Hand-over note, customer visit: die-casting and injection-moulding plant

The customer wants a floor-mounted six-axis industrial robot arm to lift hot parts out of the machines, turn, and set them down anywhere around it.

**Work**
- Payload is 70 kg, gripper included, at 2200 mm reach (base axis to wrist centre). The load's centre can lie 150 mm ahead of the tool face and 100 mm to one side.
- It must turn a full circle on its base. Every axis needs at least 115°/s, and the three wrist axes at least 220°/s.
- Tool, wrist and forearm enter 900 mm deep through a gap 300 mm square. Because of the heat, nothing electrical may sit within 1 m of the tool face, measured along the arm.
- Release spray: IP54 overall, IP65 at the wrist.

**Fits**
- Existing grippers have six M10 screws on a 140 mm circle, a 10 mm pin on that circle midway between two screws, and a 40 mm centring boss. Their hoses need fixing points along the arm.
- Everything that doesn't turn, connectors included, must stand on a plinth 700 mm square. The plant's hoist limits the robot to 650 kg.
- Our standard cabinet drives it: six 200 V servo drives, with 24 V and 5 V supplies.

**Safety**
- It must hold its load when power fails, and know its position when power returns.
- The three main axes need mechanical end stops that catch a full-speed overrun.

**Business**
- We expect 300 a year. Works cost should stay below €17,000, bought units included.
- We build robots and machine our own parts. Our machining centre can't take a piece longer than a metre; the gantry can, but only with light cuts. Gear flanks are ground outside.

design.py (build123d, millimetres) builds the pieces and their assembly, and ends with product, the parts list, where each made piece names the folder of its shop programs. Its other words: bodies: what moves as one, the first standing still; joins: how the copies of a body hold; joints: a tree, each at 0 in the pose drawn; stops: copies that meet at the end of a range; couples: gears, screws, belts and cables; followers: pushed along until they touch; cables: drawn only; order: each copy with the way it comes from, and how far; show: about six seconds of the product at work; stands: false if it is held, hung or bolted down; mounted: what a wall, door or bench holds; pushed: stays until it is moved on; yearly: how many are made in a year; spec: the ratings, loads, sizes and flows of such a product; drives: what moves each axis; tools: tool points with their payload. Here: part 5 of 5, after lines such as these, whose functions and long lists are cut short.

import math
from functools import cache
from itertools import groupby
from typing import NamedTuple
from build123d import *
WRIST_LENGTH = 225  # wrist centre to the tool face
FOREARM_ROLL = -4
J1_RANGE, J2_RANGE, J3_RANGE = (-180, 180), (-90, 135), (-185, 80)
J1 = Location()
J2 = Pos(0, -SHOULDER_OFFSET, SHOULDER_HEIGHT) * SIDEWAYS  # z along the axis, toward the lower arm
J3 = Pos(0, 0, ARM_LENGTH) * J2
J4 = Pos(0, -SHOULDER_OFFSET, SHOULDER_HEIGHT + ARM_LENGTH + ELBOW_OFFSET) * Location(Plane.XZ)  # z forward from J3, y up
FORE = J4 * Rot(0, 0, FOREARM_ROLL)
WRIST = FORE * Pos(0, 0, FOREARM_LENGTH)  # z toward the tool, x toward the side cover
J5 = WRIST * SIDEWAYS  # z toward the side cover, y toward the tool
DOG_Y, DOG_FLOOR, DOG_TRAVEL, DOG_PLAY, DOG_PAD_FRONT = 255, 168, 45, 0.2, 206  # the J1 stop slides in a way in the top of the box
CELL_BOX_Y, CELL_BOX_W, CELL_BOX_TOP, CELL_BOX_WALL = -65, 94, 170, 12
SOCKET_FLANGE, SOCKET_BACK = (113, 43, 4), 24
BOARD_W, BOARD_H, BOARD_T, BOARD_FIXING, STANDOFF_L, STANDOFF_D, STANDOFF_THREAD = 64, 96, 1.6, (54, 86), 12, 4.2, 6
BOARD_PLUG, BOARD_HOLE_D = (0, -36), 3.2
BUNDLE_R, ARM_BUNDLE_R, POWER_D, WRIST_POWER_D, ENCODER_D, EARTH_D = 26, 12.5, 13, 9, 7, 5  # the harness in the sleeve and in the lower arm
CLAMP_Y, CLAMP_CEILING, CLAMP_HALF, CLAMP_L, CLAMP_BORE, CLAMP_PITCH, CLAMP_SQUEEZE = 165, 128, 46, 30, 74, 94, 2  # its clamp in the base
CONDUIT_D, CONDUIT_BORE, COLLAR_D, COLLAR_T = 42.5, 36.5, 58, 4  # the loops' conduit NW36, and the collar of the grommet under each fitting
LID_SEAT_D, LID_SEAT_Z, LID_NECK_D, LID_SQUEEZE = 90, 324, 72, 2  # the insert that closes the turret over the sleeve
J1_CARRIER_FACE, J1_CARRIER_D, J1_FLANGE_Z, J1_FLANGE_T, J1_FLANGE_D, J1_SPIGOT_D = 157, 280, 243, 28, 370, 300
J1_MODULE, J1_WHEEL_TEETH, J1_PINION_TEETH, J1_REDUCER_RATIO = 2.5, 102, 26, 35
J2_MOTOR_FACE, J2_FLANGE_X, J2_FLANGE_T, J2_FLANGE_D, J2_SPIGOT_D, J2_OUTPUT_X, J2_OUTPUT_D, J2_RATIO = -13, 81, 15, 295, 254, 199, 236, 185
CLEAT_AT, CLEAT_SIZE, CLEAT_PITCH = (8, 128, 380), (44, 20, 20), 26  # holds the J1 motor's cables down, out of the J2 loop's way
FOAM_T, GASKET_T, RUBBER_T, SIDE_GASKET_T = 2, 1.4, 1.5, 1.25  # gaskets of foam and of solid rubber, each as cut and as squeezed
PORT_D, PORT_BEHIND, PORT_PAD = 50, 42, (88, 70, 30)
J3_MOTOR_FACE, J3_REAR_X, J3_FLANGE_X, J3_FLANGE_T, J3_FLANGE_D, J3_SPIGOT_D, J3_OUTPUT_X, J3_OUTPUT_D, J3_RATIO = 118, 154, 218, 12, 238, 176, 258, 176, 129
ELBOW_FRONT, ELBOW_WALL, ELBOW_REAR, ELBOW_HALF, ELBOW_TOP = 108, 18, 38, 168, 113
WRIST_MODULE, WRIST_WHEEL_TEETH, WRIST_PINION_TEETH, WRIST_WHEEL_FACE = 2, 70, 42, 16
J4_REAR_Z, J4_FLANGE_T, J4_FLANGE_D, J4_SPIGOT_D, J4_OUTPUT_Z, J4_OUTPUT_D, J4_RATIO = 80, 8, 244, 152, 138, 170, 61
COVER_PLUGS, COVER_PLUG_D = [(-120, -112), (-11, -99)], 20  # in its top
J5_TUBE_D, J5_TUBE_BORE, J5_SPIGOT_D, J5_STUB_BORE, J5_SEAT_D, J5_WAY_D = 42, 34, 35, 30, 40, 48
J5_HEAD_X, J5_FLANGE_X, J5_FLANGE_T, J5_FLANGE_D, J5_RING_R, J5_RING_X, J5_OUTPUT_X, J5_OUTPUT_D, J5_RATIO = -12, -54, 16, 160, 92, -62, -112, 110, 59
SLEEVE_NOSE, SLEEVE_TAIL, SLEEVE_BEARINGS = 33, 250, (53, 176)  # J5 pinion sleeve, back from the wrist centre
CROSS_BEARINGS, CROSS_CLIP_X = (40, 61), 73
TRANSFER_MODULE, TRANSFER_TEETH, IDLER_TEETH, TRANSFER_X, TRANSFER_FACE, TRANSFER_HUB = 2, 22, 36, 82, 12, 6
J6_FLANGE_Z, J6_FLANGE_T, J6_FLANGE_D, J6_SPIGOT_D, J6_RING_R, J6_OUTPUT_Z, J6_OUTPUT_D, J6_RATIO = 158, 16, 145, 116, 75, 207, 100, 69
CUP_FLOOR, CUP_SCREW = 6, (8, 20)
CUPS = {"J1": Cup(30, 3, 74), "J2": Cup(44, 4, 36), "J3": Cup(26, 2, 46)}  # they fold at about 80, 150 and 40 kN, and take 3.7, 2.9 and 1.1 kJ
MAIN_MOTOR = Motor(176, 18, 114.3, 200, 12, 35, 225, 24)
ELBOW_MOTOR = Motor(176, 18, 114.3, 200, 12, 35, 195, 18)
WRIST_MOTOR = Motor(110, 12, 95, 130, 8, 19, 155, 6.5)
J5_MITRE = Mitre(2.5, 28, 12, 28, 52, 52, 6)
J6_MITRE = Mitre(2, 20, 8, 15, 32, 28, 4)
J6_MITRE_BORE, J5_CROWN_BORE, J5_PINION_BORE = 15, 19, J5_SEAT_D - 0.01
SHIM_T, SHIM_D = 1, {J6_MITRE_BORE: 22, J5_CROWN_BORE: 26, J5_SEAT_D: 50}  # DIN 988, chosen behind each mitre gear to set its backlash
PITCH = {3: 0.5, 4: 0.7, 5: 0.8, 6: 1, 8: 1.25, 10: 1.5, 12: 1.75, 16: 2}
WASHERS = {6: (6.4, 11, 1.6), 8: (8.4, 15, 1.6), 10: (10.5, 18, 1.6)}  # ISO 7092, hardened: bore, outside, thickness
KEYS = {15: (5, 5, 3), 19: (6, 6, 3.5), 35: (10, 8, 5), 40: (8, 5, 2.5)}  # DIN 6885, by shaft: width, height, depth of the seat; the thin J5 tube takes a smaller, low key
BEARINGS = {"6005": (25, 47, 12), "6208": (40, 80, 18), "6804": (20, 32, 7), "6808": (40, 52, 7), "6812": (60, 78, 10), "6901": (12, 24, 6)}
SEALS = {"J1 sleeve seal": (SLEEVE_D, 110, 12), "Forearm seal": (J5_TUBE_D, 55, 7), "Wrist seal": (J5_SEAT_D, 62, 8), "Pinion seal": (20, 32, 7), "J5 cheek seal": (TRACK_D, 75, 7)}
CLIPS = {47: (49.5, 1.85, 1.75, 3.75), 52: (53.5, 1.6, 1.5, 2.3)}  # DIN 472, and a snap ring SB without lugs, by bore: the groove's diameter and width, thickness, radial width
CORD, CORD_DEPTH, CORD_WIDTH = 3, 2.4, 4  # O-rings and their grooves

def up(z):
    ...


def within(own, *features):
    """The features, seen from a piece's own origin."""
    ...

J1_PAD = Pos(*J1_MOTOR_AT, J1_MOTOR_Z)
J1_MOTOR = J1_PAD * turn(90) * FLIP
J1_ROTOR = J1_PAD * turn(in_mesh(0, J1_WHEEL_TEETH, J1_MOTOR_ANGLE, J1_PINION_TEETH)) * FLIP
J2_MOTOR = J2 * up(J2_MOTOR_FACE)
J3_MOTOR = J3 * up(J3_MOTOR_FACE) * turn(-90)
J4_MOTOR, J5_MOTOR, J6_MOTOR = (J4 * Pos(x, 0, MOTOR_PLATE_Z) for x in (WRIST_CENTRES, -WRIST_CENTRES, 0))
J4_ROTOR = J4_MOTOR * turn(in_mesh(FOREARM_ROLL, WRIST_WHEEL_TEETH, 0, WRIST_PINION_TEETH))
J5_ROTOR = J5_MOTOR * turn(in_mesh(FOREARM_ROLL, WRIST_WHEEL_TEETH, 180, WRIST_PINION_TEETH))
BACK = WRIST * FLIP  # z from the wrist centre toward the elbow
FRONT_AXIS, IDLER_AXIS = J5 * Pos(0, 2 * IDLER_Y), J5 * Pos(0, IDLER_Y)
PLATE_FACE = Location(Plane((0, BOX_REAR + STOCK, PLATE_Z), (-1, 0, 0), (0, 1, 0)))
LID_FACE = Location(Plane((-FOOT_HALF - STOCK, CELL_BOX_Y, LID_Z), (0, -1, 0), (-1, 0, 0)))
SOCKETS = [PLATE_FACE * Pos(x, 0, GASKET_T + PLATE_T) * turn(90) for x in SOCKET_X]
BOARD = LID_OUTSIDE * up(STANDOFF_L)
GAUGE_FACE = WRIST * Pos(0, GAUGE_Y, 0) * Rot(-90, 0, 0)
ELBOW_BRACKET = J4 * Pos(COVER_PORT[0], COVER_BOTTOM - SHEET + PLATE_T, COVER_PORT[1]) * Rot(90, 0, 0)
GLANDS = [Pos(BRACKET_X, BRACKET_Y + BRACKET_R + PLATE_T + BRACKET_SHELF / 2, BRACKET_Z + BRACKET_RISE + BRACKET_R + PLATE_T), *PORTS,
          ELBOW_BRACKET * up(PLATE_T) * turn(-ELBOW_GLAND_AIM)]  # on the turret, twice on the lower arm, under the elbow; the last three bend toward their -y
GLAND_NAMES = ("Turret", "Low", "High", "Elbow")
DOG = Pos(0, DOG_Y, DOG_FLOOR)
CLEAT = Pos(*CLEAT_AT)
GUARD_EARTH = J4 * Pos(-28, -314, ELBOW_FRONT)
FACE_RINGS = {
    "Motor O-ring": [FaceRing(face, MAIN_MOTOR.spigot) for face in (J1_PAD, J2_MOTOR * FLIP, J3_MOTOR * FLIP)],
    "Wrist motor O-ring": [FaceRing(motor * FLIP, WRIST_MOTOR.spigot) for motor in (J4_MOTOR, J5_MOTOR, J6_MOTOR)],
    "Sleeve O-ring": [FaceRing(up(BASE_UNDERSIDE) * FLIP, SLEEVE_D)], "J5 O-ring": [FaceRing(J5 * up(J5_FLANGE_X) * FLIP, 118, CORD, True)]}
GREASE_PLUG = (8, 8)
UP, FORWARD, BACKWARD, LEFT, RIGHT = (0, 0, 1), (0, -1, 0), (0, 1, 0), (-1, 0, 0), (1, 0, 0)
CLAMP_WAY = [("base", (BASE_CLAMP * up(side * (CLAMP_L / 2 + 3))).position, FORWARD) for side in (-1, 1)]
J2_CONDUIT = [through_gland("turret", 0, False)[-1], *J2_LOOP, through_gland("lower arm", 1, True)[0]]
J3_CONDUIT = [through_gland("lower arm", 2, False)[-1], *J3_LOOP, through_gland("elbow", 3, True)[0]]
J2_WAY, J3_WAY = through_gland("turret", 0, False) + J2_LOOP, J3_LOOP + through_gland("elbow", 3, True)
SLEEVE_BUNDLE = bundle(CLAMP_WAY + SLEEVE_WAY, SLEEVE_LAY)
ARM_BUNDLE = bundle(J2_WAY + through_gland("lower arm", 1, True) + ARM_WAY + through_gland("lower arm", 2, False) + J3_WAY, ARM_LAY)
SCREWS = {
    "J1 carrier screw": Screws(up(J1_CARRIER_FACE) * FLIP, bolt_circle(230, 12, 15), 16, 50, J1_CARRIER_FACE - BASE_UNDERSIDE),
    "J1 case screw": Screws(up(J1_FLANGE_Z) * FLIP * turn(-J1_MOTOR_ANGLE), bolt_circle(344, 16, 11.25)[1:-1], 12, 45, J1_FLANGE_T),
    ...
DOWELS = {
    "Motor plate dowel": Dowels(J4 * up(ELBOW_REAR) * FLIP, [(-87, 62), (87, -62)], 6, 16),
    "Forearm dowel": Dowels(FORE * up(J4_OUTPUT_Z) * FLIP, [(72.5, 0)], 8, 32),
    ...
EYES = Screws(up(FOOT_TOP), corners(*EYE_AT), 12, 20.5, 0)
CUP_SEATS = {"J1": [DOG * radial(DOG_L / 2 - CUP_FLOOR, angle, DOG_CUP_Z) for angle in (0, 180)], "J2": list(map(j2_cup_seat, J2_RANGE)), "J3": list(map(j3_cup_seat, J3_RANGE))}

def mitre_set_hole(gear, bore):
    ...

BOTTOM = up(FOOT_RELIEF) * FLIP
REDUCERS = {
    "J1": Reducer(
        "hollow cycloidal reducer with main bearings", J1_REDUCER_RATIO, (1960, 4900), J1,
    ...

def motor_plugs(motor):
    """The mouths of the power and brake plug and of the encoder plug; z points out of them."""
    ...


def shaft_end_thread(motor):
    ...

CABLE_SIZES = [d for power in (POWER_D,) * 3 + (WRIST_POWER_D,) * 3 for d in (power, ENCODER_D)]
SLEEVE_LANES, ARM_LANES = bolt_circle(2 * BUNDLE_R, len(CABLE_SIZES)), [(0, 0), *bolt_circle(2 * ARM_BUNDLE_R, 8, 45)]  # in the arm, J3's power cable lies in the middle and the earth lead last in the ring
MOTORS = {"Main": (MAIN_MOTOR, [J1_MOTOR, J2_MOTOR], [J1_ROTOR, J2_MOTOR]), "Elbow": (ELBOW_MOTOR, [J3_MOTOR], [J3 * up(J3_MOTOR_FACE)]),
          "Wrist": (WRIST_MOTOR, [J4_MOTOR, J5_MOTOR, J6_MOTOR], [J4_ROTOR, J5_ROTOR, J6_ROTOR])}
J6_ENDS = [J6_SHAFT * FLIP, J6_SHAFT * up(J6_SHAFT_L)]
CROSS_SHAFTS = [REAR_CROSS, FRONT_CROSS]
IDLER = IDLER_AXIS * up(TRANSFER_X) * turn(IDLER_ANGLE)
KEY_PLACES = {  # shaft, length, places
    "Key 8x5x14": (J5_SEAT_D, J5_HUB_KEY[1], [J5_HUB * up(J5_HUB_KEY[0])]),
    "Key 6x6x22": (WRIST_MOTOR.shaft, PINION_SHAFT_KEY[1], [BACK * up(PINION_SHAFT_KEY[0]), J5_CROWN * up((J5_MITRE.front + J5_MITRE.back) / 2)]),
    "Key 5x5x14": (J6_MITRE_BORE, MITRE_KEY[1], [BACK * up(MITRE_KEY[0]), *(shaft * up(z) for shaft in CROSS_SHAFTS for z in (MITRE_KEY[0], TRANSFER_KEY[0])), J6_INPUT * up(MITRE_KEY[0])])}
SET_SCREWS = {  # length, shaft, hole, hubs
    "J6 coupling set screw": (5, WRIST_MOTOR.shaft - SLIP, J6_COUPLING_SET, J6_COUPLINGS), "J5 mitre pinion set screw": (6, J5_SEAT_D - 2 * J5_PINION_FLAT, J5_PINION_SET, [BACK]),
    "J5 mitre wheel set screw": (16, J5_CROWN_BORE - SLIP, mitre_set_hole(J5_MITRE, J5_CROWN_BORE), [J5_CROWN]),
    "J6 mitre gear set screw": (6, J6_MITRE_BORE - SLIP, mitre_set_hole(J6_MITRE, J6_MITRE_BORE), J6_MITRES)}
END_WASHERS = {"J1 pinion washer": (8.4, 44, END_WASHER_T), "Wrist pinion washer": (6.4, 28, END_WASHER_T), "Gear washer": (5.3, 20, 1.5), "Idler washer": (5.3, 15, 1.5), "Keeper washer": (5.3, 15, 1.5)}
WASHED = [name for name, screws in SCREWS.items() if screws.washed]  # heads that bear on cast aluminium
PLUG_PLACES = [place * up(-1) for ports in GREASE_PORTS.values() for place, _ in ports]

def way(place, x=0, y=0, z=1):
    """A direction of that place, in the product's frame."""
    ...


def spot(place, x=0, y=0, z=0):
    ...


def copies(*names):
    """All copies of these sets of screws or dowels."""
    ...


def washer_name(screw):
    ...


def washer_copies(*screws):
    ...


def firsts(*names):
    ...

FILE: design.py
def numbered(name, *which):
    return [f"{name}-{k}" for k in which]


def threads(own, features):
    return [{"male": False, "d": f.d, "pitch": PITCH[f.d], "from": spot(f.face, x, y), "to": spot(f.face, x, y, -f.thread)} for f in within(own, *features) if f.thread for x, y in f.at]


def made(name, material, finish):
    return name, {"folder": name.lower().replace(" ", "_"), "material": material, "finish": finish}


WHITE, BLACK, IRON, ALLOY = "#f4f4f2 paint", "#38383a paint", "ductile iron", "aluminium A356"
GEAR_STEEL, SHAFT_STEEL, SHEET_STEEL, SOFT_STEEL = "case-hardening steel 16MnCr5", "alloy steel 42CrMo4", "structural steel S355", "mild steel S235"
MOTOR_LABELS = {"Main": "AC servo motor 200 V 5 kW, 24 N m rated, 75 peak, 4000 rpm, 180 frame, with 24 V spring brake of 42 N m, absolute encoder and thermal protector",
                "Elbow": "AC servo motor 200 V 3.5 kW, 17 N m rated, 50 peak, 4000 rpm, 180 frame, with 24 V spring brake of 30 N m, absolute encoder and thermal protector",
                "Wrist": "AC servo motor 200 V 1.5 kW, 4.8 N m rated, 14.3 peak, 5000 rpm, 110 frame, with 24 V spring brake of 9 N m, absolute encoder and thermal protector"}
MOTOR_PARTS = {"stator": (0.6, "black paint"), "brake": (0.17, "black paint"), "encoder": (0.03, "black plastic"), "rotor": (0.2, "steel")}
PIECES = dict([
    made("Base", IRON, BLACK), *(made(name, IRON, WHITE) for name in ("Turret", "Lower arm")),
    *(made(name, ALLOY, WHITE) for name in ("Elbow housing", "Forearm", "Wrist body", "Swing housing", "Far cheek")),
    *(made(name, GEAR_STEEL, "steel") for name in ("J1 wheel", "J1 pinion", "Wrist pinion", "J4 wheel", "J5 wheel", "Transfer gear", "Idler gear")),
    *(made(name, SHAFT_STEEL, "steel") for name in ("J5 tube hub", "J5 tube end", "J6 shaft end", "J5 pinion sleeve", "J6 pinion shaft", "Cross shaft", "Idler pin")),
    made("J5 tube", SHEET_STEEL, "steel"), made("J6 shaft", SHEET_STEEL, "steel"), made("Seal track", "bearing steel 100Cr6", "steel"),
    *(made(name, "steel C45", "blackened steel") for name in ("Cable sleeve", "J5 coupling", "J6 coupling", "Pinion spacer")),
    made("Tool flange", SHAFT_STEEL, "blackened steel"), made("J1 stop dog", SHAFT_STEEL, "blackened steel"), made("Bearing retainer", "aluminium 6061-T6", "aluminium"),
    made("J4 ring", "aluminium 6061-T6", WHITE), made("J3 adapter", "aluminium 6061-T6", "aluminium"), made("Motor plate", "aluminium 6061-T6", "aluminium"),
    *(made(name, SHEET_STEEL, WHITE) for name in ("J1 hood", "J2 hood", "Elbow cover", "J3 guard", "Turret bracket", "Elbow bracket", "Insert plate")),
    *(made(name, SHEET_STEEL, BLACK) for name in ("Connector plate", "Battery lid", "Bottom plate", "Stop rail")),
    *(made(name, "foam", "black rubber") for name in ("Connector gasket", "Lid gasket", "Bottom gasket", "Socket gasket")),  # closed-cell NBR sponge
    made("Side gasket", "rubber NBR", "black rubber"),
    made("Side cover", "aluminium 5052-H32", WHITE), *(made(f"{axis} stop cup", SOFT_STEEL, BLACK if axis == "J1" else WHITE) for axis in CUPS), made("J6 zero gauge", SHEET_STEEL, "blackened steel"),
    made("J5 zero mark", "aluminium 5052-H32", "aluminium"), made("Battery board", "FR4", "green plastic")])  # the board carries its two cells, their holders and a fuse
for axis, unit in REDUCERS.items():
    label = f"{unit.kind}, {unit.ratio}:1, {unit.torque[0]} N m rated, {unit.torque[1]} peak"
    for role, kg, holes in zip(("case", "output", "input"), unit.kg, (unit.case_holes, unit.output_holes, unit.shaft_holes)):
        PIECES[f"{axis} reducer {role}"] = {"bought": label, "material": "steel", "finish": WHITE if (axis, role) == ("J6", "case") else "blackened steel", "grams": kg * 1000, "threads": threads(unit.place, holes)}
    if unit.cord:
        PIECES[f"{axis} O-ring"] = {"bought": f"ORING {round(0.99 * (unit.cord[0] - 2 * CORD_DEPTH))}x{CORD}", "material": "rubber FKM", "finish": "black rubber"}  # stretched a little, so that it stays in its groove
for size, (motor, _, _) in MOTORS.items():
    for role, (share, finish) in MOTOR_PARTS.items():
        PIECES[f"{size} motor {role}"] = {"bought": MOTOR_LABELS[size], "finish": finish, "grams": round(share * motor.kg * 1000)}
    PIECES[f"{size} motor rotor"]["threads"] = threads(Location(), shaft_end_thread(motor))
for number, (bore, outside, width) in BEARINGS.items():
    kind = f"ball bearing {number}-2RS" + " C3" * (number == "6804")
    for ring in ("inner", "outer"):
        PIECES[f"Bearing {number} {ring} ring"] = {"bought": f"{kind}, {bore} x {outside} x {width}", "material": "bearing steel 100Cr6", "finish": "steel"}
PIECES.update({
    **{name: {"bought": f"ISO4762 M{s.size}x{s.length}", "finish": "blackened steel"} for name, s in SCREWS.items()},
    **{name: {"bought": f"ISO2338 {pins.d}x{pins.length}"} for name, pins in DOWELS.items()},
    **{name: {"bought": f"ISO4026 M{hole.d}x{length}", "finish": "blackened steel"} for name, (length, _, hole, _) in SET_SCREWS.items()},
    **{name: {"bought": f"DIN 6885 parallel {name.lower()}", "material": "steel C45", "finish": "steel"} for name in KEY_PLACES},
    **{name: {"bought": f"rotary shaft lip seal {d} x {bore} x {width}", "material": "rubber FKM", "finish": "black rubber"} for name, (d, bore, width) in SEALS.items()},
    **{name: {"bought": f"hardened and ground Zerol spiral mitre bevel gear, module {gear.module}, {gear.teeth} teeth, bore {bore}" + " with keyway" * (bore in KEYS), "material": "steel", "finish": "steel",
              "threads": threads(Location(), [mitre_set_hole(gear, bore)])}
       for name, gear, bore in (("J5 mitre pinion", J5_MITRE, J5_PINION_BORE), ("J5 mitre wheel", J5_MITRE, J5_CROWN_BORE), ("J6 mitre gear", J6_MITRE, J6_MITRE_BORE))},
    **{name: {"bought": f"ORING {math.floor(ring.bore)}x{ring.cord}", "material": "rubber FKM", "finish": "black rubber"} for name, (ring, *_) in FACE_RINGS.items()},
    "J2 grease plug": {"bought": "ISO4762 M8x10", "finish": WHITE},
    "Grease plug": {"bought": "ISO4026 M{}x{}".format(*GREASE_PLUG), "finish": "zinc steel"},
    "Earth nut": {"bought": "ISO4032 M6", "finish": "zinc steel"},

    **{name: {"bought": f"DIN 988 shim washer {bore} x {SHIM_D[bore]} x {SHIM_T}", "material": "steel", "finish": "steel"}
       for name, bore in (("Mitre shim", J6_MITRE_BORE), ("J5 pinion shim", J5_SEAT_D), ("J5 wheel shim", J5_CROWN_BORE))},
    **{name: {"bought": f"{kind} {bore} x {CLIPS[bore][2]}", "material": "spring steel", "finish": "blackened steel", "flexible": True}
       for name, kind, bore in (("Circlip", "DIN 472 internal circlip", 47), ("Forearm snap ring", "internal snap ring without lugs SB", 52))},
    **{name: {"bought": "washer {} x {} x {}".format(*sizes), "material": "steel", "finish": "zinc steel"} for name, sizes in END_WASHERS.items()},
    **{washer_name(name): {"bought": "hardened washer 300 HV, {} x {} x {}".format(*WASHERS[SCREWS[name].size]), "material": "steel", "finish": "blackened steel"} for name in WASHED},
    **{name: {"bought": f"split cable sealing insert {d} with strain relief, {ways} ways", "material": "rubber NBR", "finish": "black rubber"}
       for name, d, ways in (("Grommet", PORT_D, "eight"), ("Bracket grommet", PORT_D, "nine"), ("Cable clamp", CLAMP_BORE, "thirteen"), ("Turret insert", LID_SEAT_D, "thirteen"))},
    **{f"{kind} gland": {"bought": f"split flanged swivel fitting for corrugated conduit NW{int(CONDUIT_BORE)}, {kind.lower()}", "material": "PA6", "finish": "light grey plastic"} for kind in ("Straight", "Bent")},
    "Clamp half": {"bought": f"half of a two-part pipe clamp {CLAMP_BORE}", "material": "aluminium 6063-T6", "finish": "aluminium"},
    "Cable cleat": {"bought": f"two-part twin cable cleat for {POWER_D} and {ENCODER_D}", "material": "PA6", "finish": "black plastic"},
    "Cup screw": {"bought": "ISO4762 M{}x{}".format(*CUP_SCREW), "finish": "blackened steel"},
    "Cover plug": {"bought": f"snap-in blanking plug {COVER_PLUG_D}", "material": "rubber EPDM", "finish": "white plastic"},
    "Standoff": {"bought": f"blind self-clinching standoff M3 x {STANDOFF_L}", "material": "steel", "finish": "zinc steel",
                 "threads": [{"male": False, "d": 3, "pitch": PITCH[3], "from": [0, 0, STANDOFF_L], "to": [0, 0, STANDOFF_L - STANDOFF_THREAD]}]},
    "Lifting eye": {"bought": f"DIN 580 lifting eye M{EYES.size}", "material": "steel", "finish": "dark grey paint", "threads": [{"male": True, "d": EYES.size, "pitch": PITCH[EYES.size], "from": [0, 0, 0], "to": [0, 0, -EYES.length]}]},
    "Power socket": {"bought": "heavy-duty panel connector size 16B with two locking levers, keyed: 4 pins of 80 A for 1.5 to 16 mm2, 2 of 16 A and earth", "material": "aluminium A380", "finish": "grey paint", "grams": 350},
    "Wrist power socket": {"bought": "heavy-duty panel connector size 16B with two locking levers, keyed: 12 pins of 40 A for 1.5 to 6 mm2, 2 of 10 A and earth", "material": "aluminium A380", "finish": "grey paint", "grams": 320},
    "Signal socket": {"bought": "heavy-duty panel connector size 16B with two locking levers, keyed: 72 pins of 10 A", "material": "aluminium A380", "finish": "grey paint", "grams": 300}})


def rings(ring, number, *which):
    return numbered(f"Bearing {number} {ring} ring", *which)


def bearing(number, *which):
    return rings("inner", number, *which) + rings("outer", number, *which)


def motor_case(size, k):
    return [f"{size} motor {role}-{k}" for role in ("stator", "brake", "encoder")]


def whole_motor(size, k):
    return [*motor_case(size, k), f"{size} motor rotor-{k}"]


def reducer(axis):
    return firsts(*(f"{axis} reducer {role}" for role in ("case", "output", "input")))


BODIES = {
    "base": ["Base-1"],
    "J1 dog": ["J1 stop dog-1", *numbered("J1 stop cup", 1, 2), *numbered("Cup screw", 1, 2)],
    "turret": [*firsts("Turret", "J1 reducer case", "J1 O-ring", "J1 sleeve seal", "J1 hood", "J2 hood", "Cable cleat", "J2 reducer case", "J2 O-ring"), *motor_case("Main", 1), *motor_case("Main", 2),
               *firsts("Turret insert", "Insert plate", "Turret bracket", "Bracket grommet", "Straight gland"), *copies("Insert plate screw", "Turret bracket screw", "Turret gland screw"),
               *copies("J1 case screw", "J1 motor screw", "J1 hood screw", "Cleat screw", "J1 grease plug", "Lug plug", "J2 case screw", "J2 motor screw", "J2 hood screw", "J2 grease plug", "Barrel thread plug"),
               *numbered("Motor O-ring", 1, 2), *numbered("J2 stop cup", 1, 2), *numbered("Cup screw", 3, 4)],
    "J1 input": [*firsts("J1 reducer input", "J1 wheel"), *copies("J1 wheel screw")],
    "J1 motor": firsts("Main motor rotor", "J1 pinion", "J1 pinion washer", "J1 pinion screw"),
    "J2 motor": ["Main motor rotor-2", "J2 reducer input-1"],
    "lower arm": [*firsts("Lower arm", "J2 reducer output", "J3 reducer output"), *numbered("Grommet", 1, 2), *numbered("Bent gland", 1, 2), *numbered("Grease plug", 2, 3),
                  *numbered("J3 stop cup", 1, 2), *numbered("Cup screw", 5, 6),
                  *copies("Arm earth screw", "Low gland screw", "High gland screw", "J2 outer screw", "J2 inner screw", "J3 outer screw", "J3 inner screw")],
    "elbow": [*firsts("Elbow housing", "J3 reducer case", "J3 O-ring", "J3 adapter", "J4 reducer case", "J4 O-ring", "J4 ring", "Motor plate", "Elbow cover", "Elbow bracket", "J3 guard", "Earth nut"),
              "Motor O-ring-3", *numbered("Wrist motor O-ring", 1, 2, 3), "Grease plug-4", "Bracket grommet-2", "Bent gland-3", *numbered("Cover plug", 1, 2),
              *motor_case("Elbow", 1), *(part for k in (1, 2, 3) for part in motor_case("Wrist", k)), *rings("outer", "6808", 1),
              *copies("J3 case screw", "J3 adapter screw", "J3 motor screw", "J4 ring screw", "Motor plate screw", "J4 motor screw", "J5 motor screw", "J6 motor screw", "J4 grease plug",
                      "Cover near screw", "Cover far screw", "Cover top screw", "Cover side screw", "Guard screw", "Earth screw", "Motor plate dowel", "Elbow bracket screw", "Elbow gland screw")],
    "J3 motor": firsts("Elbow motor rotor", "J3 reducer input"),
    "J4 input": [*firsts("J4 reducer input", "J4 wheel"), *copies("J4 wheel screw")],
    "J4 motor": firsts("Wrist motor rotor", "Wrist pinion", "Pinion spacer", "Wrist pinion washer", "J4 pinion screw"),
    "J5 motor": ["Wrist motor rotor-2", "Wrist pinion-2", "Pinion spacer-2", "Wrist pinion washer-2", "J5 pinion screw-1"],
    "forearm": [*firsts("Forearm", "J4 reducer output", "Forearm seal", "Forearm snap ring", "Wrist body", "Seal track", "Bearing retainer", "Wrist seal", "J5 reducer case", "J5 O-ring", "Circlip"), *numbered("Grease plug", 5, 6, 9),
                *rings("outer", "6808", 2), *rings("outer", "6208", 1, 2), *rings("outer", "6005", 1, 2), *rings("inner", "6812", 1),
                *copies("Forearm screw", "Wrist screw", "Retainer screw", "J5 case screw", "Forearm dowel", "Wrist dowel"), *washer_copies("Forearm screw", "Wrist screw", "J5 case screw")],
    "J5 shaft": [*firsts("J5 tube", "J5 tube hub", "J5 tube end", "J5 wheel", "Key 8x5x14", "J5 coupling", "J5 pinion sleeve", "Pinion seal", "J5 pinion shim", "J5 mitre pinion", "J5 mitre pinion set screw"),
                 *rings("inner", "6808", 1, 2), *rings("inner", "6208", 1, 2), *rings("outer", "6804", 1, 2, 3, 4)],
    "J6 shaft": [*firsts("J6 shaft", "J6 pinion shaft", "Mitre shim", "J6 mitre gear", "J6 mitre gear set screw", "Key 5x5x14", "Key 6x6x22"), *numbered("J6 shaft end", 1, 2), "Wrist motor rotor-3",
                 *(f"J6 coupling{part}-{k}" for part in ("", " set screw") for k in (1, 2)), *rings("inner", "6804", 1, 2, 3, 4)],
    "J5 input": [*firsts("J5 reducer input", "J5 wheel shim", "J5 mitre wheel", "J5 mitre wheel set screw"), "Key 6x6x22-2"],
    "swing": [*firsts("Swing housing", "Far cheek", "J5 reducer output", "J5 cheek seal", "Side cover", "Side gasket", "J5 zero mark", "J6 zero gauge", "Idler pin", "Idler washer", "J6 reducer case"), "Circlip-2", *numbered("Grease plug", 7, 8),
              *rings("outer", "6812", 1), *rings("outer", "6005", 3, 4), *rings("inner", "6901", 1, 2), *washer_copies("J5 output screw", "Cheek screw", "Keeper screw"),
              *copies("J5 output screw", "Cheek screw", "Keeper screw", "Idler screw", "Side cover screw", "Mark screw", "J6 grease plug", "Gauge screw", "J6 case screw", "Cheek dowel", "J5 output dowel")],
    "rear cross shaft": ["Cross shaft-1", "Mitre shim-2", "J6 mitre gear-2", "J6 mitre gear set screw-2", "Transfer gear-1", "Gear washer-1", "Rear gear screw-1", "Key 5x5x14-2", "Key 5x5x14-3", *rings("inner", "6005", 1, 2)],
    "idler": ["Idler gear-1", *rings("outer", "6901", 1, 2)],
    "front cross shaft": ["Cross shaft-2", "Mitre shim-3", "J6 mitre gear-3", "J6 mitre gear set screw-3", "Transfer gear-2", "Gear washer-2", "Front gear screw-1", "Key 5x5x14-4", "Key 5x5x14-5", *rings("inner", "6005", 3, 4)],
    "J6 input": ["J6 reducer input-1", "Mitre shim-4", "Key 5x5x14-6", "J6 mitre gear-4", "J6 mitre gear set screw-4"],
    "flange": [*firsts("Tool flange", "J6 reducer output"), *copies("Tool flange screw", "Tool flange dowel")],
}
PRESSED = {
    "Turret-1": ["J1 sleeve seal-1", "Turret insert-1"], "Forearm-1": ["Forearm seal-1", "Forearm dowel-1", "Wrist dowel-1"], "Bearing retainer-1": ["Wrist seal-1"],
    "Lower arm-1": ["Grommet-1", "Grommet-2"], "Turret bracket-1": ["Bracket grommet-1"], "Elbow bracket-1": ["Bracket grommet-2"],
    "Battery lid-1": numbered("Standoff", 1, 2, 3, 4),  # clinched: the flush hexagon head and the undercut that the sheet flows into aren't drawn
    "Elbow housing-1": copies("Motor plate dowel"), "J5 reducer output-1": copies("J5 output dowel"), "J6 reducer output-1": copies("Tool flange dowel"),
    "J5 tube hub-1": ["J5 wheel-1", *rings("inner", "6808", 1)], "J5 tube end-1": rings("inner", "6808", 2), "J6 shaft end-1": rings("inner", "6804", 3), "J6 shaft end-2": rings("inner", "6804", 4),
    "Wrist body-1": ["Seal track-1", *rings("inner", "6812", 1)],
    "J5 pinion sleeve-1": ["J5 mitre pinion-1", "Pinion seal-1", *rings("inner", "6208", 1, 2)], "J6 pinion shaft-1": rings("inner", "6804", 1, 2),
    "Cross shaft-1": rings("inner", "6005", 1, 2), "Cross shaft-2": rings("inner", "6005", 3, 4), "Idler gear-1": rings("outer", "6901", 1, 2),
    "Swing housing-1": ["J5 cheek seal-1", "Idler pin-1", *copies("Cheek dowel")]}
WELDED = {"J5 tube-1": firsts("J5 tube hub", "J5 tube end"), "J6 shaft-1": numbered("J6 shaft end", 1, 2)}


def hinge(name, on, moves, place, limits=None):
    return {"name": name, "type": "hinge", "on": on, "moves": moves, "at": spot(place), "axis": way(place), **({"range": limits} if limits else {})}


def spindle(name, on, place):
    return hinge(name, on, name, place)


def couple(follows, drive, ratio, *between, **more):
    return {"follows": follows, "drive": drive, "ratio": ratio, "between": list(between), **more}


def reduction(follows, axis, ratio):
    return couple(follows, axis, ratio, f"{axis} reducer input-1", f"{axis} reducer output-1", unit=True)


def drive(axis, size, k, motor_torque, ratio, efficiency, speed, **more):
    """Torque at the joint is what the motor gives through its gearing, or what the reducer bears if that is less."""
    rated, peak = (min(round(torque * ratio * efficiency), most) for torque, most in zip(motor_torque, REDUCERS[axis].torque))
    return {"joint": axis, "by": [f"{size} motor stator-{k}", f"{size} motor rotor-{k}"], "rated": rated, "peak": peak, "speed": speed, "brake": True, **more}


J1_STAGE, WRIST_STAGE, IDLER_STAGE = J1_WHEEL_TEETH / J1_PINION_TEETH, WRIST_WHEEL_TEETH / WRIST_PINION_TEETH, TRANSFER_TEETH / IDLER_TEETH
MAIN_TORQUE, ELBOW_TORQUE, WRIST_TORQUE = (24, 75), (17, 50), (4.8, 14.3)


def put(names, place=None, travel=0, x=0, y=0, z=1):
    """A step of the order: these come from that direction of the place."""
    names = [names] if isinstance(names, str) else names
    return {"put": names, **({"from": way(place, x, y, z), "travel": travel} if place is not None else {})}


def screw_in(*names):
    return [step for name in names for step in (*([put(washer_copies(name), SCREWS[name].face, 5)] if SCREWS[name].washed else []), put(copies(name), SCREWS[name].face, SCREWS[name].length + 5))]


def screw_in_beside_tube(name):
    """These screws and their washers are brought up from the side, one by one."""
    screws = SCREWS[name]
    return [{"put": [piece], "path": [[v * lift for v in way(screws.face)], way(screws.face, 2 * x, 2 * y, 0)]}
            for copy, (x, y) in zip(copies(name), screws.at) for piece, lift in ((washer_name(copy), 10), (copy, screws.length + 2))]


def pin_in(name):
    return put(copies(name), DOWELS[name].face, DOWELS[name].length)


def key_in(name, k):
    return put(f"{name}-{k}", KEY_PLACES[name][2][k - 1], 10, 1, 0, 0)


def set_screw_in(name, k):
    return put(f"{name}-{k}", SET_SCREWS[name][3][k - 1], 20, 0, 1, 0)


def plug_in(*which):
    return [put(f"Grease plug-{k}", PLUG_PLACES[k - 1], 15) for k in which]


def ring_in(name, k=1):
    return put(f"{name}-{k}", FACE_RINGS[name][k - 1].face, 10)


def cups_on(axis):
    first = 2 * list(CUPS).index(axis)
    return [put(copy, seat, CUPS[axis].length + travel) for k, seat in enumerate(CUP_SEATS[axis], 1) for copy, travel in ((f"{axis} stop cup-{k}", 0), (f"Cup screw-{first + k}", CUP_SCREW[1]))]


def group(name, *steps):
    return {"group": name, "steps": list(steps)}


def with_cord(axis, z):
    return [put(reducer(axis)), put(f"{axis} O-ring-1", REDUCERS[axis].place, 70, z=z)]


def wrist_motor(axis, k, rotor):
    return group(f"{axis} motor", put(whole_motor("Wrist", k)), *(put(f"{name}-{k}", rotor, 70) for name in ("Pinion spacer", "Wrist pinion", "Wrist pinion washer")), *screw_in(f"{axis} pinion screw"))


def mitre_on(k, place):
    return [put(f"J6 mitre gear-{k}", place, 30, z=-1), set_screw_in("J6 mitre gear set screw", k)]


def cross_shaft(k):
    place = CROSS_SHAFTS[k - 1]
    return group(f"cross shaft {k}", put(f"Cross shaft-{k}"), put(bearing("6005", 2 * k - 1), place, 50, z=-1), put(bearing("6005", 2 * k), place, 50),
                 put(f"Mitre shim-{k + 1}", place, 30, z=-1), key_in("Key 5x5x14", 2 * k), *mitre_on(k + 1, place), key_in("Key 5x5x14", 2 * k + 1))


def gland_on(k, grommet, gland):
    return [put(grommet, GLANDS[k], 30), put(gland, GLANDS[k], 20), *screw_in(f"{GLAND_NAMES[k]} gland screw")]


ORDER = [
    put("Base-1"), put([f"Lifting eye-{k}" for k in (1, 2, 3, 4)], J1, 30), *screw_in("Base earth screw", "Inner earth screw"), *plug_in(1),
    group("J1 dog", put("J1 stop dog-1"), *cups_on("J1")), put("@J1 dog", J1, 50), put(numbered("Stop rail", 1, 2), J1, 50), *screw_in("Rail screw"),
    group("J1 reducer", *with_cord("J1", 1), put("J1 wheel-1", J1, 30), *screw_in("J1 wheel screw")),
    group("turret", put("Turret-1"), put("J1 sleeve seal-1", J1, 100, z=-1), put("@J1 reducer", J1, 120, z=-1), *screw_in("J1 case screw"),
          *screw_in("J1 grease plug", "Lug plug", "J2 grease plug", "Barrel thread plug"), *cups_on("J2")),
    put("@turret", J1, 120), *screw_in("J1 carrier screw"), ring_in("Sleeve O-ring"), put("Cable sleeve-1", J1, 340, z=-1), *screw_in("Sleeve screw"),
    put("Clamp half-1", J1, 140, z=-1), put("Cable clamp-1", J1, 140, z=-1), put("Clamp half-2", J1, 140, z=-1), *screw_in("Clamp screw"),
    *({"put": [copy], "path": [[0, 0, 64], [0, 260, 0]]} for copy in ("Turret insert-1", "Insert plate-1")), *screw_in("Insert plate screw"),
    group("J1 motor", put(whole_motor("Main", 1)), put("J1 pinion-1", J1_ROTOR, 70), put("J1 pinion washer-1", J1_ROTOR, 20), *screw_in("J1 pinion screw")),
    ring_in("Motor O-ring", 1), put("@J1 motor", J1, 120), *screw_in("J1 motor screw"), put("Cable cleat-1", J1, 30), *screw_in("Cleat screw"),
    {"put": ["Turret bracket-1"], "path": [[0, 20, 0], [0, 0, 280]]}, *screw_in("Turret bracket screw"), *gland_on(0, "Bracket grommet-1", "Straight gland-1"),
    group("J2 reducer", *with_cord("J2", -1)), put("@J2 reducer", J2, 140), *screw_in("J2 case screw"),
    ring_in("Motor O-ring", 2), put(whole_motor("Main", 2), J2, 200, z=-1), *screw_in("J2 motor screw"),
    group("lower arm", put("Lower arm-1"), *gland_on(1, "Grommet-1", "Bent gland-1"), *gland_on(2, "Grommet-2", "Bent gland-2"), *screw_in("Arm earth screw"), *plug_in(2, 3), *cups_on("J3")),
    put("@lower arm", J2, 140), *screw_in("J2 outer screw", "J2 inner screw"),
    group("J3 reducer", *with_cord("J3", -1)),
    group("J4 reducer", *with_cord("J4", -1), put("J4 wheel-1", J4, 30, z=-1), *screw_in("J4 wheel screw")),
    group("J3 adapter", put("J3 adapter-1"), *plug_in(4)),
    group("elbow", put("Elbow housing-1"), pin_in("Motor plate dowel"), put("@J3 reducer", J3, 120), *screw_in("J3 case screw"), put("@J3 adapter", J3, 320, z=-1), *screw_in("J3 adapter screw"),
          ring_in("Motor O-ring", 3), put(whole_motor("Elbow", 1), J3, 360, z=-1), *screw_in("J3 motor screw"), put("@J4 reducer", J4, 80), put("J4 ring-1", J4, 50), *screw_in("J4 ring screw"),
          *screw_in("J4 grease plug"),
          put("Elbow bracket-1", ELBOW_BRACKET, 30), *screw_in("Elbow bracket screw"), *gland_on(3, "Bracket grommet-2", "Bent gland-3")),
    put("@elbow", J3, 60, z=-1), *screw_in("J3 outer screw", "J3 inner screw"),
    group("forearm", put("Forearm-1"), pin_in("Forearm dowel"), put("Forearm seal-1", FORE, 20, z=-1), pin_in("Wrist dowel"), *plug_in(9)), put("@forearm", FORE, 40), *screw_in_beside_tube("Forearm screw"),
    group("J6 shaft", put("J6 shaft-1"), *(put(f"J6 shaft end-{k}", end, 30) for k, end in enumerate(J6_ENDS, 1)), put(bearing("6804", 3), FORE, 80, z=-1)),
    group("drive shafts", put("J5 tube-1"), put("J5 tube hub-1", FORE, 30, z=-1), put("J5 tube end-1", FORE, 30), key_in("Key 8x5x14", 1), put("J5 wheel-1", FORE, 40, z=-1),
          put(bearing("6808", 1), FORE, 20, z=-1), put("@J6 shaft", FORE, 800, z=-1), put(bearing("6804", 4), FORE, 110)),
    put("@drive shafts", FORE, 840, z=-1), put("Motor plate-1", J4, 40, z=-1), *screw_in("Motor plate screw"), put(bearing("6808", 2), FORE, 100), put("Forearm snap ring-1", FORE, 100), put("J5 coupling-1", FORE, 100),
    wrist_motor("J4", 1, J4_ROTOR), ring_in("Wrist motor O-ring", 1), put("@J4 motor", J4, 90, z=-1), *screw_in("J4 motor screw"),
    group("J6 pinion", put("J6 pinion shaft-1"), put(bearing("6804", 1), BACK, 40, z=-1), put("Mitre shim-1", BACK, 30, z=-1), key_in("Key 5x5x14", 1), *mitre_on(1, BACK)),
    group("pinion shafts", put("J5 pinion sleeve-1"), put(bearing("6208", 1), BACK, 60, z=-1), put(bearing("6208", 2), BACK, 90), put("J5 pinion shim-1", BACK, 50, z=-1), put("J5 mitre pinion-1", BACK, 50, z=-1),
          set_screw_in("J5 mitre pinion set screw", 1), put("@J6 pinion", BACK, 270, z=-1), put(bearing("6804", 2), BACK, 60), put("Pinion seal-1", BACK, 50)),
    group("retainer", put("Bearing retainer-1"), put("Wrist seal-1", BACK, 30)), cross_shaft(1), cross_shaft(2),
    group("J5 reducer", put(reducer("J5")), pin_in("J5 output dowel"), put("J5 wheel shim-1", J5, 40), key_in("Key 6x6x22", 2), put("J5 mitre wheel-1", J5, 40), set_screw_in("J5 mitre wheel set screw", 1)),
    group("J6 reducer", put(reducer("J6")), pin_in("Tool flange dowel"), put("Mitre shim-4", WRIST, 30, z=-1), key_in("Key 5x5x14", 6), *mitre_on(4, WRIST)),
    group("idler", put("Idler gear-1"), put(bearing("6901", 1), J5, 20), put(bearing("6901", 2), J5, 20)),
    group("swing housing", put("Swing housing-1"), put("J5 cheek seal-1", J5, 50), put("Idler pin-1", J5, 50), pin_in("Cheek dowel"),
          put("@cross shaft 2", J5, 100), put("Circlip-2", J5, 40), put("@J6 reducer", WRIST, 50), *screw_in("J6 case screw", "J6 grease plug"), *plug_in(7, 8)),
    group("wrist", put("Wrist body-1"), put("Seal track-1", J5, 30), put("@pinion shafts", BACK, 200), put("@retainer", BACK, 100), *screw_in("Retainer screw"), key_in("Key 6x6x22", 1),
          put("J6 coupling-2", BACK, 50), set_screw_in("J6 coupling set screw", 2),
          put("@cross shaft 1", J5, 80), put("Circlip-1", J5, 30), ring_in("J5 O-ring"), put("@J5 reducer", J5, 60, z=-1), *screw_in("J5 case screw"), *plug_in(5, 6), put("@swing housing", J5, 200),
          put("Far cheek-1", J5, 80, z=-1), *screw_in("J5 output screw", "Cheek screw"), put(bearing("6812", 1), J5, 50), put(washer_copies("Keeper screw"), J5, 30), *screw_in("Keeper screw"),
          put(["Transfer gear-1", "Transfer gear-2"], J5, 40), put("@idler", J5, 40),
          put(["Gear washer-1", "Gear washer-2", "Idler washer-1"], J5, 20), *screw_in("Rear gear screw", "Front gear screw", "Idler screw"),
          put("Side gasket-1", J5, 20), put("Side cover-1", J5, 20), put("J5 zero mark-1", J5, 20), *screw_in("Side cover screw", "Mark screw"),
          put("J6 zero gauge-1", GAUGE_FACE, 50), *screw_in("Gauge screw"), put("Tool flange-1", WRIST, 30), *screw_in("Tool flange screw")),
    # The wrist goes on before the J5 and J6 motors, while both shafts turn freely to find their splines.
    put("@wrist", WRIST, 140), *screw_in_beside_tube("Wrist screw"),
    group("J6 motor", put(whole_motor("Wrist", 3)), put("J6 coupling-1", FORE, 50), set_screw_in("J6 coupling set screw", 1)), ring_in("Wrist motor O-ring", 3), put("@J6 motor", J4, 100, z=-1), *screw_in("J6 motor screw"),
    wrist_motor("J5", 2, J5_ROTOR), ring_in("Wrist motor O-ring", 2), put("@J5 motor", J4, 90, z=-1), *screw_in("J5 motor screw"),
    group("elbow cover", put("Elbow cover-1"), put(numbered("Cover plug", 1, 2), J1, 20)), put("@elbow cover", J4, 240, z=-1), *screw_in("Cover near screw", "Cover far screw", "Cover top screw", "Cover side screw"),
    group("J3 guard", put("J3 guard-1"), *screw_in("Earth screw"), put("Earth nut-1", J4, 20, z=-1)), put("@J3 guard", J4, 120), *screw_in("Guard screw"),
    put("J1 hood-1", J1, 220, -1, 0, 0), *screw_in("J1 hood screw"), put("J2 hood-1", J2, 260, z=-1), *screw_in("J2 hood screw"),
    group("connector plate", put("Connector plate-1"), put(numbered("Socket gasket", 1, 2, 3, 4, 5), PLATE_FACE, 20),
          put([*numbered("Power socket", 1, 2, 3), *firsts("Wrist power socket", "Signal socket")], PLATE_FACE, 40), *screw_in("Power socket screw", "Signal socket screw")),
    put("Connector gasket-1", PLATE_FACE, 20), put("@connector plate", PLATE_FACE, 50), *screw_in("Connector plate screw"),
    group("battery lid", put("Battery lid-1"), put([f"Standoff-{k}" for k in (1, 2, 3, 4)], LID_FACE, 20), put("Battery board-1", BOARD, 20), *screw_in("Board screw")),
    put("Lid gasket-1", LID_FACE, 20), put("@battery lid", LID_FACE, 70), *screw_in("Battery lid screw"),
    put("Bottom gasket-1", BOTTOM, 20), put("Bottom plate-1", BOTTOM, 20), *screw_in("Bottom plate screw"),
]


def lane(places, x=0, y=0):
    """One cable's way in a bundle."""
    return [(body, (place * Pos(x, y)).position, Plane(place).z_dir) for body, place in places]


def cable(d, finish, stations):
    return {"d": d, "finish": finish, "through": [[body, [round(v, 2) for v in Vector(at)], [round(v, 4) for v in Vector(heading).normalized()]] for body, at, heading in stations]}


def socket_pin(k, x, y):
    return (SOCKETS[k] * Pos(x, y, GASKET_T - SOCKET_BACK)).position


MOTOR_AT = [(MAIN_MOTOR, J1_MOTOR), (MAIN_MOTOR, J2_MOTOR), (ELBOW_MOTOR, J3_MOTOR), (WRIST_MOTOR, J4_MOTOR), (WRIST_MOTOR, J5_MOTOR), (WRIST_MOTOR, J6_MOTOR)]
PLUG_L = 60  # a cable leaves its motor straight for the length of its plug


def at_plug(k, out=0):
    motor, place = MOTOR_AT[k // 2]
    mouth = place * motor_plugs(motor)[k % 2]
    return (mouth * up(out)).position, -Plane(mouth).z_dir


def through_cleat(side):
    return [((CLEAT * Pos(side * CLEAT_PITCH / 2, end * CLEAT_SIZE[1] / 2, CLEAT_SIZE[2] / 2)).position, BACKWARD) for end in (-1, 1)]


TAILS = [  # where each motor's power cable and its encoder cable pass between the bundle and their plugs
    [((10, 54, 390), (0.35, 0.95, 0.45)), *through_cleat(1), ((22, 220, 348), (-0.3, 1, -0.3)), ((-6, 270, 364), (-0.65, 0.65, 1)), ((-32, 268, 414), (-0.4, -0.7, 1)), at_plug(0, PLUG_L)],
    [((-10, 56, 378), (0.1, 1, 0.05)), *through_cleat(-1), ((8, 186, 428), (0, 0.45, 1)), ((-12, 208, 484), (-0.95, -0.3, 1)), at_plug(1, PLUG_L)],
    [((-56, -24, 418), (-1, -0.35, 0.55)), ((-134, -20, 480), (-0.4, -0.2, 1)), ((-142, -38, 530), (0.15, -0.25, 1))], [((-94, -38, 408), (-1, -0.2, 0.3)), ((-146, -52, 484), UP), ((-182, -64, 548), UP)],
    [((106, -86, 1352), (-1, 0.1, 0.8)), ((48, -80, 1374), (-1, 0.1, 0.65))], [((88, -96, 1352), (-1, 0.05, 0.15)), ((8, -82, 1378), (-1, 0.1, 0.5))],
    [at_plug(6, PLUG_L)], [at_plug(7, PLUG_L)],
    [((56, -52, 1378), (-1, -0.55, 0.35)), ((-50, -60, 1428), (-1, 0.05, 0.7)), at_plug(8, PLUG_L)], [((78, -56, 1356), (-1, -0.05, 0.3)), ((-46, -56, 1442), (-1, -0.05, 0.9)), at_plug(9, PLUG_L)],
    [((80, -58, 1372), (-0.95, 0.05, 1)), at_plug(10, PLUG_L)], [((86, -68, 1364), (-0.35, 0.35, 1)), ((46, -60, 1434), (-0.75, 0.1, 1)), at_plug(11, PLUG_L)]]


def from_socket(pin, following):
    """The two even bends by which a cable gets from its pin in line with the clamp."""
    chord, ahead = (following[1] - pin).normalized(), Vector(FORWARD)
    return [("base", pin, ahead), ("base", (pin + following[1]) / 2, 2 * chord.dot(ahead) * chord - ahead)]


def motor_cable(axis, encoder):
    """From a socket on the base through the J1 sleeve and, for J3 to J6, through the lower arm to one of the motor's two plugs."""
    k = 2 * (axis - 1) + encoder
    pin = socket_pin(4, 8 - 14 * ((axis - 1) // 2), 7 if axis % 2 else -7) if encoder else socket_pin(min(axis - 1, 3), 16 * (5 - axis) if axis > 3 else -26, 0)
    stations = [*lane(SLEEVE_BUNDLE, *SLEEVE_LANES[k]), *(lane(ARM_BUNDLE, *ARM_LANES[k - 4]) if axis > 2 else ())]
    tail = [(stations[-1][0], at, heading) for at, heading in (*TAILS[k], at_plug(k))]
    return cable(CABLE_SIZES[k], "green rubber" if encoder else "orange rubber", from_socket(pin, stations[0]) + stations + tail)


def under_head(name, x, y):
    """Where a lead's ring lug, which isn't drawn, lies at an earth screw"""
    return (SCREWS[name].places()[0] * Pos(x, y, EARTH_D / 2)).position


# Supplies, all from the controller's cabinet, which holds the mains fuses, the six servo drives with their current limits, the brake outputs and the two-channel stop circuit that cuts both:
#   200 V three-phase from each drive: J1, J2 25 A rated and 75 A peak, and J3 18 A and 54 A (4 x 4 mm2), each on the 80 A pins of a power socket of its own;
#   J4 to J6 8 A and 24 A (4 x 1.5 mm2), on the 40 A pins of the wrist power socket. The fourth core earths the motor, and with it the turret and the elbow.
#   24 V to each brake, 1 A on J1 to J3 and 0.5 A on J4 to J6: a pair of its own in the motor's power cable, by the same socket; the three wrist brakes share their return pin.
#   5 V, 0.2 A and the data pair for each encoder, and a pair from the motor's thermal protector to its drive: a shielded cable of its own, by the signal socket.
#   3.6 V, 1 mA from the fused battery board in the base keeps the encoders' turn counts: one lead to the signal socket, and from there a pair in each encoder cable.
#   Earth, 6 mm2: from a power socket to a screw in the base, and on past the bearings to a screw on the lower arm and to one on the J3 guard.
# The corrugations of the conduit, and the seam by which the earth leads leave it for the lower arm, aren't drawn
EARTH_LEADS = [
    [("base", socket_pin(2, 30, 0), FORWARD), *lane(SLEEVE_BUNDLE[:len(CLAMP_WAY)]), ("base", (-4, 118, 104), (0, -0.6, 1)), ("base", under_head("Inner earth screw", 0, -5), FORWARD)],
    [("base", under_head("Inner earth screw", 5, 0), RIGHT), ("base", (42, 80, 102), (0.6, -0.3, -1)), *lane(SLEEVE_BUNDLE[len(CLAMP_WAY) + 1:]), *lane(ARM_BUNDLE[:len(J2_WAY)], *ARM_LANES[-1]),
     ("lower arm", (168, -68, 946), (0.25, -1, -0.3)), ("lower arm", (184, -120, 936), (0.35, -1, 0.2)), ("lower arm", under_head("Arm earth screw", 0, 5), UP)],
    [("lower arm", under_head("Arm earth screw", 0, -5), UP), ("lower arm", (184, -84, 1000), (-0.1, 1, 0.3)), *lane(ARM_BUNDLE[-len(J3_WAY):], *ARM_LANES[-1]),
     ("elbow", (96, -128, 1338), (-1, -0.75, -0.4)), ("elbow", (22, -212, 1318), (-0.65, -1, -0.15)), ("elbow", (GUARD_EARTH * up(-7)).position, FORWARD)]]
CABLES = [
    *(motor_cable(k + 1, encoder) for k in range(len(MOTOR_AT)) for encoder in (0, 1)),
    cable(4, "black rubber", [("base", (BOARD * Pos(*BOARD_PLUG, BOARD_T)).position, RIGHT), ("base", (-190, CELL_BOX_Y, 80), RIGHT), ("base", (-110, 90, 70), (0.1, 1, 0)), ("base", socket_pin(4, -33, -7), BACKWARD)]),
    *(cable(EARTH_D, "yellow rubber", stations) for stations in EARTH_LEADS),
    *(cable(CONDUIT_D, "black plastic", stations) for stations in (J2_CONDUIT, J3_CONDUIT)),
]

product = {
    "name": "Six-axis industrial robot, 70 kg, 2200 mm reach",
    "yearly": 300,
    "pieces": PIECES,
    "bodies": BODIES,
    "joins": [*([copy, host, kind] for kind, hosts in (("press", PRESSED), ("weld", WELDED)) for host, guests in hosts.items() for copy in guests),
              ["Circlip-1", "Wrist body-1", "snap"], ["Circlip-2", "Swing housing-1", "snap"], ["Forearm snap ring-1", "Forearm-1", "snap"], ["Cover plug-1", "Elbow cover-1", "snap"], ["Cover plug-2", "Elbow cover-1", "snap"],
              ["Cable clamp-1", "Clamp half-1", "clamp"]],

    "joints": [  # the ranges are the controller's limits; the stops of J1 to J3 stand just beyond them
        hinge("J1", "base", "turret", up(J1_FLANGE_Z), list(J1_RANGE)),
        {"name": "J1 dog", "type": "slide", "on": "base", "moves": "J1 dog", "at": spot(DOG), "axis": RIGHT, "range": [-DOG_TRAVEL, DOG_TRAVEL]},
        hinge("J2", "turret", "lower arm", J2 * up(J2_FLANGE_X + 50), list(J2_RANGE)),
        hinge("J3", "lower arm", "elbow", J3 * up(J3_FLANGE_X), list(J3_RANGE)),
        hinge("J4", "elbow", "forearm", J4 * up(ELBOW_FRONT), [-200 - FOREARM_ROLL, 200 - FOREARM_ROLL]),
        hinge("J5", "forearm", "swing", J5, [-130, 130]),
        hinge("J6", "swing", "flange", WRIST * up(J6_FLANGE_Z + J6_FLANGE_T), [-360, 360]),
        spindle("J1 input", "turret", up(J1_FLANGE_Z)), spindle("J1 motor", "turret", J1_PAD), spindle("J2 motor", "turret", J2_MOTOR), spindle("J3 motor", "elbow", J3_MOTOR),
        spindle("J4 input", "elbow", J4 * up(ELBOW_FRONT)), spindle("J4 motor", "elbow", J4_MOTOR), spindle("J5 motor", "elbow", J5_MOTOR),
        spindle("J5 input", "forearm", J5 * up(J5_FLANGE_X)), spindle("J5 shaft", "forearm", WRIST * up(-SLEEVE_BEARINGS[1])), spindle("J6 shaft", "forearm", WRIST * up(-SLEEVE_TAIL)),
        spindle("rear cross shaft", "forearm", J5 * up(CROSS_BEARINGS[1])), spindle("idler", "swing", IDLER), spindle("front cross shaft", "swing", FRONT_AXIS * up(CROSS_BEARINGS[1])),
        spindle("J6 input", "swing", WRIST * up(J6_FLANGE_Z))],
    "stops": [{"joint": "J1 dog", "at": end, "between": [f"J1 stop cup-{k}", "Base-1"]} for k, end in enumerate((DOG_TRAVEL, -DOG_TRAVEL), 1)],
    "followers": [{"joint": "J1 dog", "between": ["J1 stop dog-1", "Turret-1"], "pushed": True}],
    # The wrist is a differential: J4 also turns the J5 and J6 motors, and J5 the whole J6 train. Each couple gives only the term of its own axis
    "couples": [
        reduction("J1 input", "J1", -J1_REDUCER_RATIO), couple("J1 motor", "J1 input", -J1_STAGE, "J1 pinion-1", "J1 wheel-1"),
        reduction("J2 motor", "J2", J2_RATIO), reduction("J3 motor", "J3", -J3_RATIO),
        reduction("J4 input", "J4", J4_RATIO), couple("J4 motor", "J4 input", -WRIST_STAGE, "Wrist pinion-1", "J4 wheel-1"),
        reduction("J5 input", "J5", J5_RATIO), couple("J5 shaft", "J5 input", -1, "J5 mitre pinion-1", "J5 mitre wheel-1"),
        couple("J5 motor", "J5 shaft", -WRIST_STAGE, "Wrist pinion-2", "J5 wheel-1"),
        reduction("J6 input", "J6", J6_RATIO), couple("front cross shaft", "J6 input", -1, "J6 mitre gear-3", "J6 mitre gear-4"),
        couple("idler", "front cross shaft", -IDLER_STAGE, "Idler gear-1", "Transfer gear-2"), couple("rear cross shaft", "idler", -1 / IDLER_STAGE, "Transfer gear-1", "Idler gear-1"),
        couple("J6 shaft", "rear cross shaft", 1, "J6 mitre gear-1", "J6 mitre gear-2")],
    "drives": [
        drive("J1", "Main", 1, MAIN_TORQUE, J1_STAGE * J1_REDUCER_RATIO, 0.8, 172), drive("J2", "Main", 2, MAIN_TORQUE, J2_RATIO, 0.85, 129), drive("J3", "Elbow", 1, ELBOW_TORQUE, J3_RATIO, 0.85, 186),
        drive("J4", "Wrist", 1, WRIST_TORQUE, WRIST_STAGE * J4_RATIO, 0.8, 245), drive("J5", "Wrist", 2, WRIST_TORQUE, WRIST_STAGE * J5_RATIO, 0.75, 245, **{"with": "J4"}),
        drive("J6", "Wrist", 3, WRIST_TORQUE, J6_RATIO, 0.7, 355, **{"with": "J4"})],  # this motor turns with J5 as well
    "tools": [{"on": "Tool flange-1", "at": spot(WRIST, z=WRIST_LENGTH), "payload_kg": 70}],
    "cables": CABLES,
    "order": ORDER,
    "show": [
        {"move": {"J1": -35, "J2": 20, "J3": 5, "J6": 90}, "seconds": 0.9}, {"move": {"J2": 50, "J3": -10, "J5": 49}, "seconds": 0.9},
        {"move": {"J1": 40, "J2": -15, "J3": -30, "J4": 108, "J5": -65, "J6": -180}, "seconds": 1.5}, {"move": {"J1": 150, "J2": 45, "J3": 15, "J4": 0, "J5": 33, "J6": 200}, "seconds": 1.5},
        {"move": {"J1": 0, "J2": 0, "J3": 0, "J5": 0, "J6": 0}, "seconds": 1.4}],
    "stands": False,
    "mounted": ["Base-1"],
    "spec": {"grams": 577000, "ip": 54, "mates": [["Tool flange-1", "PCD 140"]]},
}
